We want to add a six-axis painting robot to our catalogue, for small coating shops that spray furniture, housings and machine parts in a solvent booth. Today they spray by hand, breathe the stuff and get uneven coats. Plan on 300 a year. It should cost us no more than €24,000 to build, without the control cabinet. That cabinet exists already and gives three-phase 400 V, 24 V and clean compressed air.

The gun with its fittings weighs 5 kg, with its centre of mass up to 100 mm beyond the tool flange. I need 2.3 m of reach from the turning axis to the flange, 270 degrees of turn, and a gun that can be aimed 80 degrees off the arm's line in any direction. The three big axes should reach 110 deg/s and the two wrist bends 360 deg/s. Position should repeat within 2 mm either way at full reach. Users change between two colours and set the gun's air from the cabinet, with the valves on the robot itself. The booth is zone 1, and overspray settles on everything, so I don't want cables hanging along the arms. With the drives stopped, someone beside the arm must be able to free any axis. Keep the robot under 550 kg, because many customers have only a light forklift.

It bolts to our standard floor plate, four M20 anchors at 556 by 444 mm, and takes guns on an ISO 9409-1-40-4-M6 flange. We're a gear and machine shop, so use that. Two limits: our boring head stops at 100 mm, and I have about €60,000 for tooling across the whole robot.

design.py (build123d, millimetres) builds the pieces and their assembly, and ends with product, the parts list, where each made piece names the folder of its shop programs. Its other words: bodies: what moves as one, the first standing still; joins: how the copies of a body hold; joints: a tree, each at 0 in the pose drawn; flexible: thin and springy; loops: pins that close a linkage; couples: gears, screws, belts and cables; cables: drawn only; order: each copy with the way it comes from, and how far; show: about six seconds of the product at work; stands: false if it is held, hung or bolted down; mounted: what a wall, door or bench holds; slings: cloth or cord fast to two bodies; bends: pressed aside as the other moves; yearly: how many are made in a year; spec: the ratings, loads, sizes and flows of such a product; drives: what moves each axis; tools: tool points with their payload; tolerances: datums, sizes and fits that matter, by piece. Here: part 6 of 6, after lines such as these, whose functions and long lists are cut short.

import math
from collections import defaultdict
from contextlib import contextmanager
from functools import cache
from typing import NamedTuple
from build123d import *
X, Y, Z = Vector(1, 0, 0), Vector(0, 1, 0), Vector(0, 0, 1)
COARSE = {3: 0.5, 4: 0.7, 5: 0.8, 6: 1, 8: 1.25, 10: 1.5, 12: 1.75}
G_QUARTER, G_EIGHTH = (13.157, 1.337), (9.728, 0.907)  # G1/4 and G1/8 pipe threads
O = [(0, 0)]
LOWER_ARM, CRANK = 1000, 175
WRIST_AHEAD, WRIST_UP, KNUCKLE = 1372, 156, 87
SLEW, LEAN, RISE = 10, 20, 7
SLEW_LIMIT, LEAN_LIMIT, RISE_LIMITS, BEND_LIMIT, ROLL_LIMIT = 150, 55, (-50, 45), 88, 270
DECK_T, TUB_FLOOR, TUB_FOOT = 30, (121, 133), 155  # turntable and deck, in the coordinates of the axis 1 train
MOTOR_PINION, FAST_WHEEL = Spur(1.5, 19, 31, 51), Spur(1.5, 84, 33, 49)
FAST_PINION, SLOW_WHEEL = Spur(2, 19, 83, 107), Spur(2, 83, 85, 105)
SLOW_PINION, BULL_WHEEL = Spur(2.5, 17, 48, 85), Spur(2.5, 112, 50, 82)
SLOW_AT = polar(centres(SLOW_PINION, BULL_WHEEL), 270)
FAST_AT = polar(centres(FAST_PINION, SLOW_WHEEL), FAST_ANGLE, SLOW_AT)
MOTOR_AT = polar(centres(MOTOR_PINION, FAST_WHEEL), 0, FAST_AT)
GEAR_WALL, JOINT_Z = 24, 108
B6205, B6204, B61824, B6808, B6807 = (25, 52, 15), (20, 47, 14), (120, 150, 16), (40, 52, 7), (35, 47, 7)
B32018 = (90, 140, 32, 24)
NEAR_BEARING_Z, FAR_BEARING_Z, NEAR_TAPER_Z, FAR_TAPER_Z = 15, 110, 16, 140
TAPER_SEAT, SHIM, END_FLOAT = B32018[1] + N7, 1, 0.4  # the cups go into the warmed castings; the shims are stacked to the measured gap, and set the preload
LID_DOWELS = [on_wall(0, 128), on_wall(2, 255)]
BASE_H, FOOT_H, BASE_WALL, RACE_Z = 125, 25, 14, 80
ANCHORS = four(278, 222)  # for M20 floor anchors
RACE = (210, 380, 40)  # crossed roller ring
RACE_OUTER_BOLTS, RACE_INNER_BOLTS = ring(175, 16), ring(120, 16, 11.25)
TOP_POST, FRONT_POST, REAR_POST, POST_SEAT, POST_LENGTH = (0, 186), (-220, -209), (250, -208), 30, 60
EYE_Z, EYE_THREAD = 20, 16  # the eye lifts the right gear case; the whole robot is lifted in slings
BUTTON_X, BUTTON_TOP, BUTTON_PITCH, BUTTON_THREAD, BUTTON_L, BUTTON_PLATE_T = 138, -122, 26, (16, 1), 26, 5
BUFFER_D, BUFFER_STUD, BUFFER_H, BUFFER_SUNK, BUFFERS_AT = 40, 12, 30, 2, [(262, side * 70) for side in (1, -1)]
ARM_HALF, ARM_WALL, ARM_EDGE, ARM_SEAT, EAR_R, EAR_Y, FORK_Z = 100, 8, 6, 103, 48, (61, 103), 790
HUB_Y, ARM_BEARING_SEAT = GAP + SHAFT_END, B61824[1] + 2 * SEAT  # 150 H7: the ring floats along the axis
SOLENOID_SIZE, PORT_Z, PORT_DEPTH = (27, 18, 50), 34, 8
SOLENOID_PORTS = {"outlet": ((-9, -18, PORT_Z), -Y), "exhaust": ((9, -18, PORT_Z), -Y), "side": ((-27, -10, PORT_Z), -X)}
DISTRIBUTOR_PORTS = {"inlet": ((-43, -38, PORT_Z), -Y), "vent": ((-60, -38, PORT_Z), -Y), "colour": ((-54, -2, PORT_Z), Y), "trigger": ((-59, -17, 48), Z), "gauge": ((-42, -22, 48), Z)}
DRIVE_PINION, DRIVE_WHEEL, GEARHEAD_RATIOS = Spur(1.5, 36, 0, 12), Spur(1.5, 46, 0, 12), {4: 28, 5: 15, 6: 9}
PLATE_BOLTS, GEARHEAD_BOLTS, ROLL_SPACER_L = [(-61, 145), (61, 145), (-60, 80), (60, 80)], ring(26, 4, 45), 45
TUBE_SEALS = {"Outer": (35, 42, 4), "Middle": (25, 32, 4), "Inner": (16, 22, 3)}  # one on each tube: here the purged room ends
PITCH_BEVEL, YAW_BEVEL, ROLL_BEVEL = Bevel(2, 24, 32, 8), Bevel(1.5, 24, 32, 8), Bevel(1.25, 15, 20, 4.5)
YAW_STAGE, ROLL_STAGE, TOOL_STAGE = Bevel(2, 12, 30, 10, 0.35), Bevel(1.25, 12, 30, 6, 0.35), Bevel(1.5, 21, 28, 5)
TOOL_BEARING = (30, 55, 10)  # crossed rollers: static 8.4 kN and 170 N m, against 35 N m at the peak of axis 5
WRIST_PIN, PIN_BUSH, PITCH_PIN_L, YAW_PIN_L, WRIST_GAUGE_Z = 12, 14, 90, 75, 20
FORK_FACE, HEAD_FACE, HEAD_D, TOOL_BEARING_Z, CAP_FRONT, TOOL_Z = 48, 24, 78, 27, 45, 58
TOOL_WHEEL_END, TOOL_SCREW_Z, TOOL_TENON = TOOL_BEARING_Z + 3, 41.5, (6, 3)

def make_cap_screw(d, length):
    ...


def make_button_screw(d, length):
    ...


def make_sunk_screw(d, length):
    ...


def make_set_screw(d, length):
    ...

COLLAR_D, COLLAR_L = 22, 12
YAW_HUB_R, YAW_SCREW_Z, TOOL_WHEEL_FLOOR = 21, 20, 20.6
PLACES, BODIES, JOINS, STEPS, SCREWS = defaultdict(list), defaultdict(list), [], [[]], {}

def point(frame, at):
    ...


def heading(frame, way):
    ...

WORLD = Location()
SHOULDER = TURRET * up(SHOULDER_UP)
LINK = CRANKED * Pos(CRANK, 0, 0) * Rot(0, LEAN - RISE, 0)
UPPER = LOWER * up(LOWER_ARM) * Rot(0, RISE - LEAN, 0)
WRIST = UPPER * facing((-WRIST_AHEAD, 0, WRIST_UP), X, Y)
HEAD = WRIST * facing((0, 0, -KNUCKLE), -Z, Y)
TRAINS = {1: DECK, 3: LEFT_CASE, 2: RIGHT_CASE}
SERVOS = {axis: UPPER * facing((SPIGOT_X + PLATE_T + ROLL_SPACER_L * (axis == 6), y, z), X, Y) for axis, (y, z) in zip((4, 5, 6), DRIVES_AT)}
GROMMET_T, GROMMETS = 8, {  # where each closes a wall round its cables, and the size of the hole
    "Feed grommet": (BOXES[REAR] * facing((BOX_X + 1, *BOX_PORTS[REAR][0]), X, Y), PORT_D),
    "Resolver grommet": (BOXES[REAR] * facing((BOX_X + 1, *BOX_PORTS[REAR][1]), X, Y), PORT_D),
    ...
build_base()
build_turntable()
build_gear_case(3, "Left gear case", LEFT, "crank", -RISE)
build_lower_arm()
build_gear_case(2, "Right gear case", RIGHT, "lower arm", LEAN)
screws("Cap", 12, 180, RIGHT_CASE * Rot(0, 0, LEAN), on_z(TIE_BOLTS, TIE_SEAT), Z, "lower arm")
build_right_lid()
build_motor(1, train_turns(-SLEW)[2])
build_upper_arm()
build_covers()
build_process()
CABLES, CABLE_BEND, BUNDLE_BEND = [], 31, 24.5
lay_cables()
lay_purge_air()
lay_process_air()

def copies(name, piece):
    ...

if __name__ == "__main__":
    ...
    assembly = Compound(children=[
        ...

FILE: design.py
        *copies("Cap screw M8x30", make_cap_screw(8, 30)),  # Cap screw M8x30
        *copies("Cap screw M12x40", make_cap_screw(12, 40)),  # Cap screw M12x40
        *copies("Cap screw M8x25", make_cap_screw(8, 25)),  # Cap screw M8x25
        *copies("Cap screw M5x45", make_cap_screw(5, 45)),  # Cap screw M5x45
        *copies("Cap screw M4x75", make_cap_screw(4, 75)),  # Cap screw M4x75
        *copies("Cap screw M10x35", make_cap_screw(10, 35)),  # Cap screw M10x35
        *copies("Cap screw M8x20", make_cap_screw(8, 20)),  # Cap screw M8x20
        *copies("Cap screw M5x20", make_cap_screw(5, 20)),  # Cap screw M5x20
        *copies("Cap screw M5x16", make_cap_screw(5, 16)),  # Cap screw M5x16
        *copies("Set screw M5x6", make_set_screw(5, 6)),  # Set screw M5x6
        *copies("Cap screw M5x60", make_cap_screw(5, 60)),  # Cap screw M5x60
        *copies("Cap screw M6x16", make_cap_screw(6, 16)),  # Cap screw M6x16
        *copies("Set screw M4x12", make_set_screw(4, 12)),  # Set screw M4x12
        *copies("Countersunk screw M4x12", make_sunk_screw(4, 12)),  # Countersunk screw M4x12
        *copies("Cap screw M8x50", make_cap_screw(8, 50)),  # Cap screw M8x50
        *copies("Button screw M10x12", make_button_screw(10, 12)),  # Button screw M10x12
        *copies("Set screw M6x6", make_set_screw(6, 6)),  # Set screw M6x6
        *copies("Cap screw M8x35", make_cap_screw(8, 35)),  # Cap screw M8x35
        *copies("Cap screw M3x8", make_cap_screw(3, 8)),  # Cap screw M3x8
        *copies("Countersunk screw M5x16", make_sunk_screw(5, 16)),  # Countersunk screw M5x16
        *copies("Button screw M5x14", make_button_screw(5, 14)),  # Button screw M5x14
        *copies("Button screw M5x12", make_button_screw(5, 12)),  # Button screw M5x12
        *copies("Cap screw M6x30", make_cap_screw(6, 30)),  # Cap screw M6x30
    ])


def made(material, finish, *names, **more):
    return {name: {"folder": name.lower().replace(" ", "_"), "material": material, "finish": finish, **more} for name in names}


def unit(sold_as, **parts):
    """A bought unit: each part with material, finish, grams, and threads if it has any."""
    return {name.replace("_", " "): {"bought": sold_as, **dict(zip(("material", "finish", "grams", "threads"), data))} for name, data in parts.items()}


def rings(name, sold_as, outer, inner):
    return {f"Bearing {name} {side} ring": {"bought": sold_as, "material": "bearing steel", "finish": "ground steel", "grams": grams} for side, grams in (("outer", outer), ("inner", inner))}


def threads(d, pitch, points, z0, z1, male=False):
    return [{"male": male, "d": d, "pitch": pitch, "from": [x, y, z0], "to": [x, y, z1]} for x, y in points]


def port_threads(*ports, male=False):
    return [{"male": male, "d": G_EIGHTH[0], "pitch": G_EIGHTH[1], "from": list(at), "to": list(Vector(at) - out * (6 if male else PORT_DEPTH))} for at, out in ports]


def cross_thread(d, r, z):
    """From the rim of a hub to a wrist pin."""
    return [{"male": False, "d": d, "pitch": COARSE[d], "from": [0, r, z], "to": [0, WRIST_PIN / 2, z]}]


def close_sizes(seat=None, pins_z=None):
    """A bearing seat, as diameter and middle, is drawn in the middle of its IT7 band. The lid's pin holes are reamed in the clamping that cuts the seats."""
    features = [{"at": list(seat[1]), "d": seat[0], "size": "JS7"}] if seat else []
    features += [{"at": [x, y, pins_z], "d": 8, "size": "H7", "position": 0.05} for x, y in LID_DOWELS if pins_z]
    return {"general": "ISO 2768-mK", "features": features}


def hinge(name, on, moves, frame, at=(0, 0, 0), way=Z, **more):
    return {"name": name, "type": "hinge", "on": on, "moves": moves, "at": point(frame, at), "axis": heading(frame, way), **more}


def geared(follows, drive, ratio, follower, driver, **more):
    return {"follows": follows, "drive": drive, "ratio": ratio, "between": [follower, driver], **more}


def train_joints(axis):
    return [hinge(f"{name} {axis}", "shoulder", f"{name} {axis}", TRAINS[axis], (*xy, z)) for name, xy, z in (("slow shaft", SLOW_AT, 70), ("fast shaft", FAST_AT, 70), ("rotor", MOTOR_AT, -62))]


def train_couples(n, axis):
    return [geared(f"slow shaft {axis}", f"axis {axis}", -BULL_WHEEL.teeth / SLOW_PINION.teeth, f"Slow pinion shaft-{n}", f"Bull wheel-{n}"),
            geared(f"fast shaft {axis}", f"slow shaft {axis}", -SLOW_WHEEL.teeth / FAST_PINION.teeth, f"Fast pinion shaft-{n}", f"Slow wheel-{n}"),
            geared(f"rotor {axis}", f"fast shaft {axis}", -FAST_WHEEL.teeth / MOTOR_PINION.teeth, f"Motor pinion-{4 - axis}", f"Fast wheel-{n}")]


ORANGE, BLACK = "#f2641e paint", "#1c1c1e paint"
SPUR_RATIO = DRIVE_WHEEL.teeth / DRIVE_PINION.teeth
PAINTED_SCREWS = {"Countersunk screw M5x16": ORANGE, "Button screw M5x12": ORANGE, "Button screw M10x12": ORANGE, "Countersunk screw M8x25": "blackened steel"}

product = {
    "name": "Six-axis painting robot with parallel link",
    "yearly": 300,
    "pieces": {
        **made("ductile iron", BLACK, "Base", "Turntable", "Deck", "Crank"),
        **made("aluminium A356", BLACK, "Rear box", "Front box", "Top deck", "Left gear case", "Right gear case", "Gear lid", "Lower arm"),
        **made("aluminium A356", ORANGE, "Left cover", "Right cover", "Rear housing", "Tapered arm"),
        **made("aluminium A356", "aluminium", "Process box"),
        **made("aluminium 5052-H32", ORANGE, "Rear panel", "Front panel", "Rear cover"),
        **made("aluminium 5052-H32", BLACK, "Side plate"),
        **made("aluminium 5052-H32", "aluminium", "Valve bracket", "Button plate"),
        **made("aluminium 6061-T6", BLACK, "Elbow cap", "Motor housing", "Motor cap"),
        **made("aluminium 6061-T6", "aluminium", "Motor plate", "Roll motor spacer", "Sleeve ring"),
        **made("aluminium 7075-T6", "aluminium", "Wrist fork", "Wrist knuckle", "Wrist head", "Bearing cap"),
        **made("mild steel S235", BLACK, "Seat ring", "Link tube", "Link eye"),
        **made("structural steel S355", "ground steel", "Outer drive tube", "Middle drive tube", "Inner drive tube"),
        **made("structural steel S355", "blackened steel", "Stop pin"),
        # With 0.06, 0.08 and 0.1 of play in its meshes a main axis has 3 minutes: 1.1 mm each way at full reach. On axes 2 and 3 the arm's weight takes it up.
        **made("case-hardening steel 16MnCr5", "steel", "Bull wheel", "Slow wheel", "Fast wheel", "Slow pinion shaft", "Fast pinion shaft", "Motor pinion", "Knuckle shaft"),
        **made("alloy steel 42CrMo4", "steel", "Output shaft", "Motor shaft", "Elbow shaft", "Drive pinion", "Outer tube wheel", "Middle tube wheel"),
        **made("alloy steel 42CrMo4", "blackened steel", "Crank pin", "Link pin"),
        **made("steel C45", "blackened steel", "Bearing carrier", "Motor shield", "Elbow spacer", "Link spacer", "Roll coupling"),
        **made("stainless steel 303", "stainless steel", "Tool flange"),
        **made("PA12", "white plastic", "Pitch guard", "Yaw guard"),
        **made("rubber FKM", "#26292d rubber", "Wrist sleeve"),
        **made("FR4", "green", "Measuring board", "Brake release board"),
        **unit("bolted crossed roller bearing 210 x 380 x 40, static 281 kN", Slewing_bearing_outer_ring=("bearing steel", "ground steel", 11895),
               Slewing_bearing_inner_ring=("bearing steel", "ground steel", 9405, threads(12, 1.75, RACE_INNER_BOLTS, RACE[2], 0))),
        **rings(32018, "taper roller bearing 32018, 90 x 140 x 32", 560, 1140), **rings(32008, "taper roller bearing 32008, 40 x 68 x 19", 90, 180),
        **rings(6205, "BEARING 6205", 88, 42), **rings(6204, "BEARING 6204", 72, 34), **rings("CRB3010", "crossed roller bearing 30 x 55 x 10, split outer ring, 8.36 kN", 65, 55),
        **rings(61824, "ball bearing 61824-2RS, 120 x 150 x 16", 400, 250), **rings(6807, "ball bearing 61807-2RS, 35 x 47 x 7", 19, 10), **rings(6808, "ball bearing 61808-2RS, 40 x 52 x 7", 22, 12),
        **rings("NJ205", "cylindrical roller bearing NJ 205 E, clearance C3, 25 x 52 x 15", 103, 37),
        **rings("GE20", "maintenance-free spherical plain bearing GE20 UK-2RS, PTFE fabric, 20 x 35 x 16", 35, 30),
        **unit("needle bush DIN 618, 16 x 22 x 22, two rows", Needle_bush_HK1622=("bearing steel", "ground steel", 24)),
        **unit("needle bush DIN 618, 12 x 16 x 10", Needle_bush_HK1210=("bearing steel", "ground steel", 5)),
        **unit("frameless servo motor 100 x 70, 7 N m, peak 20 N m, 2400 rpm, 400 V, 3.6 A, with thermistor",
               Motor_stator=("laminated silicon steel", "steel", 1920), Motor_windings=("copper, potted", "copper", 780), Motor_rotor=("steel ring with neodymium magnets", "nickel", 1050)),
        **unit("spring-applied brake 10 N m, 24 V, 0.8 A, bore 18, 88 x 38", Brake_body=("mild steel S235", "zinc steel", 1100), Brake_disc=("steel hub, aluminium disc with linings", "dark grey", 130)),
        **unit("frameless resolver size 21, bore 12, 7 V, 10 kHz", Resolver_stator=("steel and copper", "steel", 150), Resolver_rotor=("steel and copper", "copper", 90)),
        **unit("servo motor 200 W, 0.64 N m, 400 V, with 24 V brake, resolver and two-stage planetary gearbox: 28:1 for axis 4, 15:1 for axis 5, 9:1 for axis 6",
               Wrist_motor_case=("aluminium", BLACK, 950, threads(5, 0.8, GEARHEAD_BOLTS, 0, 12)), Wrist_motor_stator=("steel and copper", "copper", 420), Wrist_motor_rotor=("steel with magnets", "nickel", 330),
               Wrist_motor_brake=("steel", "zinc steel", 300), Wrist_motor_resolver=("steel and copper", "steel", 110), Wrist_gearhead_output=("steel", "steel", 480)),
        # The bevel gears are no stock items: a gear maker cuts them to these sizes and laps them in sets
        **{name: {"bought": f"bevel gear {sold_as}", "material": "hardened steel", "finish": "steel", "grams": grams} for name, sold_as, grams in (
            ("Pitch bevel pinion", "m2 z24, hardened, keyed bore 35", 113), ("Pitch bevel wheel", "m2 z32, hardened, sector, bore 12", 113),
            ("Yaw bevel pinion", "m1.5 z24, hardened, keyed bore 25", 39), ("Yaw bevel idler", "m1.5 z32, hardened, bore 16", 82), ("Knuckle yaw pinion", "m1.5 z24, hardened, keyed bore 16", 35),
            ("Yaw pinion shaft", "m2 z12, hardened, on a ground hollow shaft 16", 50),
            ("Roll bevel pinion", "m1.25 z15, hardened, keyed shank 13", 29), ("Roll bevel idler", "m1.25 z20, hardened, bushed bore 12", 17), ("Knuckle roll pinion", "m1.25 z15, hardened, keyed shank 6", 19),
            ("Head roll pinion", "m1.25 z12, hardened, keyed shank 6", 10), ("Roll bevel cluster", "m1.25 z30 with m1.5 z21, hardened, welded to one hub, bushed bore 12", 79))},
        **unit("bevel gear m2 z30, hardened, sector, bore 12", Yaw_bevel_wheel=("hardened steel", "steel", 131, cross_thread(4, YAW_HUB_R, YAW_SCREW_Z))),
        **unit("bevel gear m1.5 z28, hardened, hub with tenon, tapped M8", Tool_bevel_wheel=("hardened steel", "steel", 108, threads(8, 1.25, O, TOOL_WHEEL_END, TOOL_WHEEL_FLOOR))),
        **unit("rotary shaft seal 90 x 110 x 8, FKM", Output_seal=("rubber FKM", "black rubber", 55)), **unit("rotary shaft seal 20 x 35 x 7, FKM", Motor_seal=("rubber FKM", "black rubber", 9)),
        **unit("rotary shaft seal 280 x 310 x 15, FKM", Slewing_seal=("rubber FKM", "black rubber", 330)), **unit("rotary shaft seal 50 x 68 x 8, FKM", Elbow_seal=("rubber FKM", "black rubber", 25)),
        **unit("rotary shaft seal 35 x 47 x 7, FKM", Tool_seal=("rubber FKM", "black rubber", 11)),
        **{f"{name} tube seal": {"bought": f"rotary shaft seal {d} x {outside} x {wide}, FKM", "material": "rubber FKM", "finish": "black rubber", "grams": round(d * wide / 45)} for name, (d, outside, wide) in TUBE_SEALS.items()},
        **unit("sintered bronze bush 25 x 32 x 20", Bush_25x32=("sintered bronze", "bronze", 42)), **unit("sintered bronze bush 16 x 22 x 20", Bush_16x22=("sintered bronze", "bronze", 24)),
        **unit("wrapped bronze bush with PTFE lining, 10 x 12 x 10", Bush_10x12=("bronze", "bronze", 2.6)), **unit("flanged bronze bush with PTFE lining, 12 x 14 x 7, flange 20 x 1", Bush_12x14=("bronze", "bronze", 3.5)),
        **unit("sintered bronze spacer 25 x 30, graded 2.85 to 3.05", Thrust_sleeve=("sintered bronze", "bronze", 4)), **unit("sintered bronze spacer 16 x 20, graded 6.85 to 7.05", Roll_spacer=("sintered bronze", "bronze", 5)),
        **unit("bronze thrust washer 16 x 30, graded 0.85 to 1.05", Yaw_washer=("bronze", "bronze", 4)), **unit("bronze thrust washer 10 x 14, graded 1.35 to 1.55", Roll_washer=("bronze", "bronze", 1)),
        **unit("bronze thrust washer 12 x 36, graded 0.85 to 1.05", Idler_washer=("bronze", "bronze", 7)), **unit("bronze thrust washer 12 x 24, graded 0.85 to 1.05", Cluster_washer=("bronze", "bronze", 3)),
        **unit("shim ring 40 x 43, graded 0.4 to 0.6, steel", Pitch_shim=("steel", "steel", 0.7)),
        **unit("brass spacer sleeve 12 x 15, graded 12.8 to 13", Idler_spacer=("brass", "brass", 7)),
        **unit("shaft collar DIN 705 A 12 x 22 x 12", Pin_collar=("steel", "zinc steel", 24, cross_thread(6, COLLAR_D / 2, COLLAR_L / 2))),
        **unit("hardened dowel pin ISO 8734 12 x 90", Wrist_pin=("hardened steel", "ground steel", 79)), **unit("hardened dowel pin ISO 8734 12 x 75", Head_pin=("hardened steel", "ground steel", 66)),
        **unit("hardened dowel pin 5 m6 x 12, steel, ISO 8734", Wheel_pin=("hardened steel", "ground steel", 1.8)),
        **unit("diamond locating pin, shank 8 p6, head 8 e8, 20 long, hardened and ground", Diamond_pin=("hardened steel", "ground steel", 6)),
        **unit("polyurethane buffer tube 35 x 23.3 x 30, 90 Shore A", Stop_buffer=("TPU", "black rubber", 19)),
        **unit("bearing shim 126 x 140 x 1, steel", Output_shim=("steel", "steel", 23)), **unit("bearing shim 61 x 68 x 1, steel", Elbow_shim=("steel", "steel", 5)),
        **unit("bore circlip DIN 472 35 x 1.5, groove 37 x 1.6", Circlip=("spring steel", "blackened steel", 3.3)),
        "Wave washer": {"bought": "wave spring washer for bearing 6204, 46.6 x 39.2 x 0.6, 90 N", "material": "spring steel", "finish": "bright steel", "grams": 2.3, "flexible": True},
        "Tube spring": {"bought": "wave spring washer for bearing 61807, 46.6 x 42 x 0.5, 60 N", "material": "spring steel", "finish": "bright steel", "grams": 1.3, "flexible": True},
        **{f"{name} seal": {"bought": f"closed-cell FKM sponge cord 3 x 3, ring of {long}", "material": "foam", "finish": "black rubber", "grams": round(long / 200)}
           for name, long in (("Rear panel", 870), ("Front panel", 820), ("Rear cover", 450))},
        "O-ring": {"bought": "ORING 45x2.5", "material": "rubber FKM"},
        "Bolt O-ring": {"bought": "ORING 12x2.5", "material": "rubber FKM"},
        **unit("hardened washer EN 14399-6 for M12, 13 x 24 x 3, 300 to 370 HV", Hardened_washer=("hardened steel", "blackened steel", 7.5)),
        **unit("polyurethane buffer pad 54 x 40 x 28, bevelled, 95 Shore A", Stop_pad=("TPU", "black rubber", 68)),
        **unit("polyurethane stop buffer 40 x 30 on a steel plate, stud M8", Front_buffer=("steel and polyurethane", "black plastic", 68, threads(8, 1.25, O, 0, -BUFFER_STUD, True))),
        **unit("polyurethane stop buffer 40 x 15 on a steel plate, stud M8", Link_buffer=("steel and polyurethane", "black plastic", 46, threads(8, 1.25, O, 0, -BUFFER_STUD, True))),
        **unit("low-profile stepless band clamp 100 x 5, stainless", Band_clamp=("stainless steel", "blackened steel", 8)),
        **unit("cushioned cable clamp DIN 3016, 35 x 15, for M6", Harness_clip=("steel and rubber", "zinc steel", 24)),
        **{name: {"bought": f"blind cable grommet for a {d} mm hole, punched on assembly for each cable, not slit", "material": "rubber NBR", "finish": "black rubber", "grams": round(d * d / 150)} for name, (_, d) in GROMMETS.items()},
        **unit("polyamide cable sleeve 40 x 36 x 64 with bell mouth, flange 88", Cable_sleeve=("PA6", "white plastic", 38)),
        **unit("flush vent plug M6 x 6 of porous sintered steel, with hexagon socket", Vent_plug=("stainless steel", "blackened steel", 1, threads(6, 1, O, 0, -6, True))),
        **unit("parallel key DIN6885 A 8 x 7 x 16, steel C45", Wheel_key=("steel C45", "steel", 6)),
        **unit("parallel key DIN6885 B 4 x 4 x 8, steel C45", Tube_key=("steel C45", "steel", 1)),
        **unit("large washer ISO7093 M8", Crank_pin_washer=("steel", "zinc steel", 6)),
        **unit("magnetic screw plug DIN908 M12x1.5 with captive seal", Oil_plug=("steel", "blackened steel", 14, threads(12, 1.5, O, 0, -12, True))),
        **unit("breather plug M12x1.5 with oil baffle, filter and captive seal", Breather=("brass", "brass", 22, threads(12, 1.5, O, 0, -8, True))),
        **unit("grease nipple DIN 71412 A M10x1", Grease_nipple=("steel", "zinc steel", 7, threads(10, 1, O, 0, -5.5, True))),
        **unit("guarded push button M16x1, Ex d, with potted lead, 24 V DC, 2 A inductive", Release_button=("stainless steel", "stainless steel", 35, threads(*BUTTON_THREAD, O, 0, -10, True))),
        **unit("hexagon standoff M8 x 60, male and female", Cover_post=("steel", "zinc steel", 67, threads(8, 1.25, O, 0, -14, True) + threads(8, 1.25, O, POST_LENGTH, POST_LENGTH - 18))),
        **unit("earth stud M6 with ring lug, lock washer and nut", Earth_stud=("brass", "brass", 9, threads(6, 1, O, 0, -10, True))),
        **unit("anchor bolt M20 with washer and nut", Anchor_bolt=("steel", "zinc steel", 240)),
        **unit("long-shank eye bolt M12", Lifting_eye=("steel", "zinc steel", 160, threads(12, 1.75, O, 0, -EYE_THREAD, True))),
        **unit("Ex de circular connector, 14 pins, 630 V, 16 A, M25x1.5, potted back", Power_socket=("brass", "nickel", 120, threads(25, 1.5, O, 0, -10, True))),
        **unit("Ex de circular connector, 7 pins, 60 V, 8 A, M20x1.5, potted back", Signal_socket=("brass", "nickel", 65, threads(20, 1.5, O, 0, -10, True))),
        **unit("Ex i circular connector, 12 pins, 30 V, 1 A, M20x1.5, potted back", Valve_socket=("brass", "nickel", 65, threads(20, 1.5, O, 0, -10, True))),
        **unit("Ex e locked circular connector M12 S, 4 pins, 630 V, 12 A", Motor_power_socket=("brass", "nickel", 18, threads(12, 1, O, 0, -6, True))),
        **unit("Ex e locked circular connector M12 A, 12 pins, 30 V, 1.5 A", Motor_signal_socket=("brass", "nickel", 16, threads(12, 1, O, 0, -6, True))),
        **unit("bulkhead push-in fitting G1/4 for 8 mm tube", Air_fitting=("brass", "nickel", 28, threads(*G_QUARTER, O, 0, -8, True))),
        **unit("bulkhead push-in fitting G1/4 for 6 mm tube", Purge_inlet=("brass", "nickel", 30, threads(*G_QUARTER, O, 0, -8, True))),
        **unit("push-in fitting G1/8 for 6 mm tube", Purge_fitting=("brass", "nickel", 12, threads(*G_EIGHTH, O, 0, -6, True))),
        **unit("push-in fitting G1/8 for 8 mm tube", Return_fitting=("brass", "nickel", 13, threads(*G_EIGHTH, O, 0, -6, True))),
        **unit("bulkhead push-in fitting G1/8 for 6 mm tube", Tube_fitting=("brass", "nickel", 14, threads(*G_EIGHTH, O, 0, -6, True))),
        **unit("purge outlet valve 5 mbar with Ex i flow and pressure switches, on a manifold", Purge_unit=("aluminium", "aluminium", 520)),
        **unit("pilot valve block, Ex i, 24 V, 1 W: two proportional valves and one 3/2 valve with two outlets", Pilot_block=("aluminium", "aluminium", 240)),
        **unit("pilot-operated air regulator G1/4, 8 bar", Air_regulator=("aluminium", "#b5b0a4 paint", 560)),
        **unit("colour change valve block, two valves", Colour_valve=("stainless steel manifold, aluminium actuators", "stainless steel", 780)),
        **unit("solenoid valve 3/2, Ex i, 24 V, 1 W, G1/8", Solenoid_valve=("aluminium", "#d9dce2 paint", 220, port_threads(*SOLENOID_PORTS.values()))),
        **unit("distributor block G1/8 with quick exhaust valve, five ports",
               Air_distributor=("aluminium", "#a39588 paint", 70, port_threads(*DISTRIBUTOR_PORTS.values()) + port_threads(SOLENOID_PORTS["side"], male=True))),
        **unit("screw-in throttle valve G1/8 for 6 mm tube", Throttle_valve=("brass", "nickel", 32, threads(*G_EIGHTH, O, 0, -6, True))),
        **unit("self-sealing swivel elbow push-in fitting G1/8 for 6 mm tube", Elbow_fitting=("brass", "nickel", 20, threads(*G_EIGHTH, O, 0, -6, True))),
        **unit("sintered silencer G1/8", Silencer=("sintered bronze", "bronze", 9, threads(*G_EIGHTH, O, 0, -6, True))),
        **unit("shuttle valve for flange mounting, inlet for 4 mm tube in its base, push-in inlet and self-sealing outlet for 6 mm tube", Shuttle_valve=("aluminium", "aluminium", 35)),
        "Dowel 8x20": {"bought": "ISO2338 8x20"}, "Coupling pin": {"bought": "ISO2338 4x24"},
        **{name: {**entry, **({"finish": PAINTED_SCREWS[name]} if name in PAINTED_SCREWS else {})} for name, entry in SCREWS.items()}},
    "bodies": dict(BODIES),
    # glue is retaining compound; at stators, magnet rings and cable sleeves it is epoxy.
    # Screws of M8 and more are class 12.9. All screws go in with thread locker, and the joint faces of the three oil rooms, the motors and the upper arm's seam have flange sealant.
    "joins": JOINS,
    "tolerances": {
        **dict.fromkeys(("Left gear case", "Right gear case"), close_sizes((TAPER_SEAT, Z * (NEAR_TAPER_Z + B32018[3] / 2)), JOINT_Z - 6)),
        "Gear lid": close_sizes((TAPER_SEAT, Z * (FAR_TAPER_Z - B32018[3] / 2)), JOINT_Z + 6), "Lower arm": close_sizes((ARM_BEARING_SEAT, Y * (B61824[2] / 2 - ARM_HALF))),
        "Turntable": close_sizes(pins_z=DECK_T + 6), "Deck": close_sizes(pins_z=DECK_T - 6)},
    "joints": [
        hinge("axis 1", "base", "shoulder", WORLD, (0, 0, RACE_Z + RACE[2] / 2), range=[SLEW - SLEW_LIMIT, SLEW + SLEW_LIMIT]),
        # Axes 2 and 3 limit each other: the controller keeps the elbow between 30 and 150 degrees, short of the link's buffers,
        # and the upper arm's rise under 25 degrees while the lower arm leans back by more than 50
        hinge("axis 2", "shoulder", "lower arm", SHOULDER, way=Y, range=[-LEAN_LIMIT - LEAN, LEAN_LIMIT - LEAN]),
        hinge("axis 3", "shoulder", "crank", SHOULDER, way=-Y, range=[RISE - limit for limit in RISE_LIMITS[::-1]]),
        hinge("elbow", "lower arm", "upper arm", UPPER, way=Y),
        hinge("crank pin", "crank", "link", LINK, way=Y),  # a spherical bearing, like the one that closes the loop
        hinge("axis 4", "upper arm", "knuckle", WRIST, way=X, range=[-BEND_LIMIT, BEND_LIMIT]),
        hinge("axis 5", "knuckle", "head", HEAD, way=X, range=[-BEND_LIMIT, BEND_LIMIT]),
        hinge("axis 6", "head", "tool flange", HEAD, (0, 0, TOOL_BEARING_Z + TOOL_BEARING[2] / 2), -Z, range=[-ROLL_LIMIT, ROLL_LIMIT]),
        *(joint for axis in TRAINS for joint in train_joints(axis)),
        *(hinge(name, on, name, WRIST, (0, 0, FORK_FACE)) for name, on in (("outer tube", "upper arm"), ("middle tube", "outer tube"), ("inner tube", "middle tube"))),
        *(hinge(name, on, name, WRIST, (0, 0, -KNUCKLE / 2)) for name, on in (("knuckle tube", "knuckle"), ("knuckle shaft", "knuckle tube"))),
        hinge("yaw idler", "knuckle", "yaw idler", WRIST, (-16, 0, 0), X),
        hinge("roll idler 4", "yaw idler", "roll idler 4", WRIST, (-4, 0, 0), X),  # it runs on the knuckle's pin, and only leans on the yaw idler
        hinge("roll idler 5", "head", "roll idler 5", HEAD, (4, 0, 0), X),
        *(hinge(f"gearhead {axis}", "upper arm", f"gearhead {axis}", SERVOS[axis]) for axis in (4, 5)),
        *(hinge(f"rotor {axis}", "upper arm", f"rotor {axis}", at, (0, 0, 100)) for axis, at in SERVOS.items())],
    "loops": [{"between": ["link", "upper arm"], "at": point(UPPER, (CRANK, 0, 0)), "axis": [0, 1, 0]}],
    "couples": [
        *(couple for n, axis in enumerate(TRAINS, 1) for couple in train_couples(n, axis)),
        geared("outer tube", "axis 4", PITCH_BEVEL.ratio, "Pitch bevel pinion-1", "Pitch bevel wheel-1"),
        geared("gearhead 4", "outer tube", -SPUR_RATIO, "Drive pinion-1", "Outer tube wheel-1"),
        geared("knuckle tube", "axis 5", -YAW_STAGE.ratio, "Yaw pinion shaft-1", "Yaw bevel wheel-1"),
        geared("yaw idler", "knuckle tube", -1 / YAW_BEVEL.ratio, "Yaw bevel idler-1", "Knuckle yaw pinion-1"),
        geared("middle tube", "yaw idler", YAW_BEVEL.ratio, "Yaw bevel pinion-1", "Yaw bevel idler-1"),
        # Motors 5 and 6 stand on the upper arm: each follows its own tube's turn plus that of the tubes round it
        geared("gearhead 5", "middle tube", -SPUR_RATIO, "Drive pinion-2", "Middle tube wheel-1"),
        geared("roll idler 5", "axis 6", -TOOL_STAGE.ratio, "Roll bevel cluster-1", "Tool bevel wheel-1"),
        geared("knuckle shaft", "roll idler 5", -ROLL_STAGE.ratio, "Head roll pinion-1", "Roll bevel cluster-1"),
        geared("roll idler 4", "knuckle shaft", -1 / ROLL_BEVEL.ratio, "Roll bevel idler-1", "Knuckle roll pinion-1"),
        geared("inner tube", "roll idler 4", ROLL_BEVEL.ratio, "Roll bevel pinion-1", "Roll bevel idler-1"),
        *(geared(f"rotor {n + 3}", drive, GEARHEAD_RATIOS[n + 3], f"Wrist motor rotor-{n}", f"Wrist gearhead output-{n}", unit=True) for n, drive in enumerate(("gearhead 4", "gearhead 5", "inner tube"), 1))],
    "slings": [["Wrist sleeve-1", "upper arm", "head"]],  # a rubber boot: it folds and stretches, and does not stop the wrist
    "bends": [["Wrist sleeve-1", copy] for copy in ("Wrist knuckle-1", "Pitch guard-1", "Pitch guard-2")],
    # Main axes: 7 N m x 127 x 0.94 = 835 N m. The wrist motors would give 24, 23 and 14 N m; the bevel teeth set the ratings. The amplifiers limit all peaks.
    "drives": [
        *({"joint": f"axis {axis}", "by": [f"Motor stator-{4 - axis}", f"Motor rotor-{4 - axis}"], "rated": 835, "peak": peak, "speed": 110, "brake": True} for axis, peak in ((1, 1400), (2, 1800), (3, 1000))),
        {"joint": "axis 4", "by": ["Wrist motor stator-1", "Wrist motor rotor-1"], "rated": 20, "peak": 35, "speed": 360, "brake": True},
        {"joint": "axis 5", "by": ["Wrist motor stator-2", "Wrist motor rotor-2"], "rated": 20, "peak": 35, "speed": 360, "brake": True, "with": "axis 4"},
        {"joint": "axis 6", "by": ["Wrist motor stator-3", "Wrist motor rotor-3"], "rated": 5, "peak": 10, "speed": 700, "brake": True, "with": "axis 5"}],  # and with axis 4
    "tools": [{"on": "Tool flange-1", "at": point(HEAD, (0, 0, TOOL_Z)), "payload_kg": 5}],

    # Rails, all from the controller's cabinet, which holds their fuses, the amplifiers, the contactors and the stop buttons that drop them:
    #   motor power, 400 V three-phase: axes 1 to 3, 3.6 A (10 A peak) each, from Power socket-1 on 4 x 1.5 mm2; axes 4 to 6, 0.7 A (2 A peak) each, from Power socket-2 on 4 x 0.5 mm2.
    #   24 V DC, 4 A, from Signal socket-1 on 1.5 mm2 to the brake release board: three brakes of 0.8 A and three of 0.4 A, opened by the cabinet's brake contactor or by the six buttons in the right cover.
    #   The dropped motor contactors short the windings, so a released arm sinks at under 10 degrees a second.
    #   24 V DC, 0.3 A, and the RS-485 pair, from Signal socket-1 to the measuring board. After a power cut the cabinet holds this rail for a second, until the axes stand and their turns are stored.
    #   The robot has no battery: with the rails off, nothing in it is live.
    #   protective earth, 2.5 mm2, from Power socket-1 to Earth stud-1 in the base, Earth stud-2 on the deck and Earth stud-3 in the lower arm, all on bare metal.
    #   The fourth core of each motor's cable earths the shell of its socket; the wrist motors earth the upper arm through the bare motor plate.
    # Each motor's signal cable takes its resolver and thermistor to the measuring board, and its brake pair on to the brake release board.
    # The purge unit's switches, the solenoid valve and the pilot block are intrinsically safe: their own cables run from Valve socket-1, behind barriers in the cabinet.
    # The cabinet feeds purge air at 0.2 bar. It switches no other rail on until the flow switch has seen 12 l/min for 10 minutes, over six changes of air,
    # and drops them all when the pressure switch opens.
    "cables": CABLES,
    "order": STEPS[0],  # cables, tubes, oil and the wrist's grease go in before the covers
    "show": [
        {"move": {"axis 1": -35, "axis 2": -35, "axis 3": -5, "axis 4": -12, "axis 5": 35, "axis 6": 0}, "seconds": 1.3},
        {"move": {"axis 1": 45, "axis 5": -45}, "seconds": 1.4},
        {"move": {"axis 2": -50, "axis 3": 30, "axis 4": 30, "axis 6": 180}, "seconds": 0.9},
        {"move": {"axis 1": -45, "axis 5": 50}, "seconds": 1.4},
        {"move": {f"axis {axis}": 0 for axis in range(1, 7)}, "seconds": 1.3}],
    "spec": {"volts": 400, "mates": [["Tool flange-1", "PCD 40"]], "grams": 460000},
    "stands": False,
    "mounted": ["Base-1", *(f"Anchor bolt-{k + 1}" for k in range(len(ANCHORS)))]}
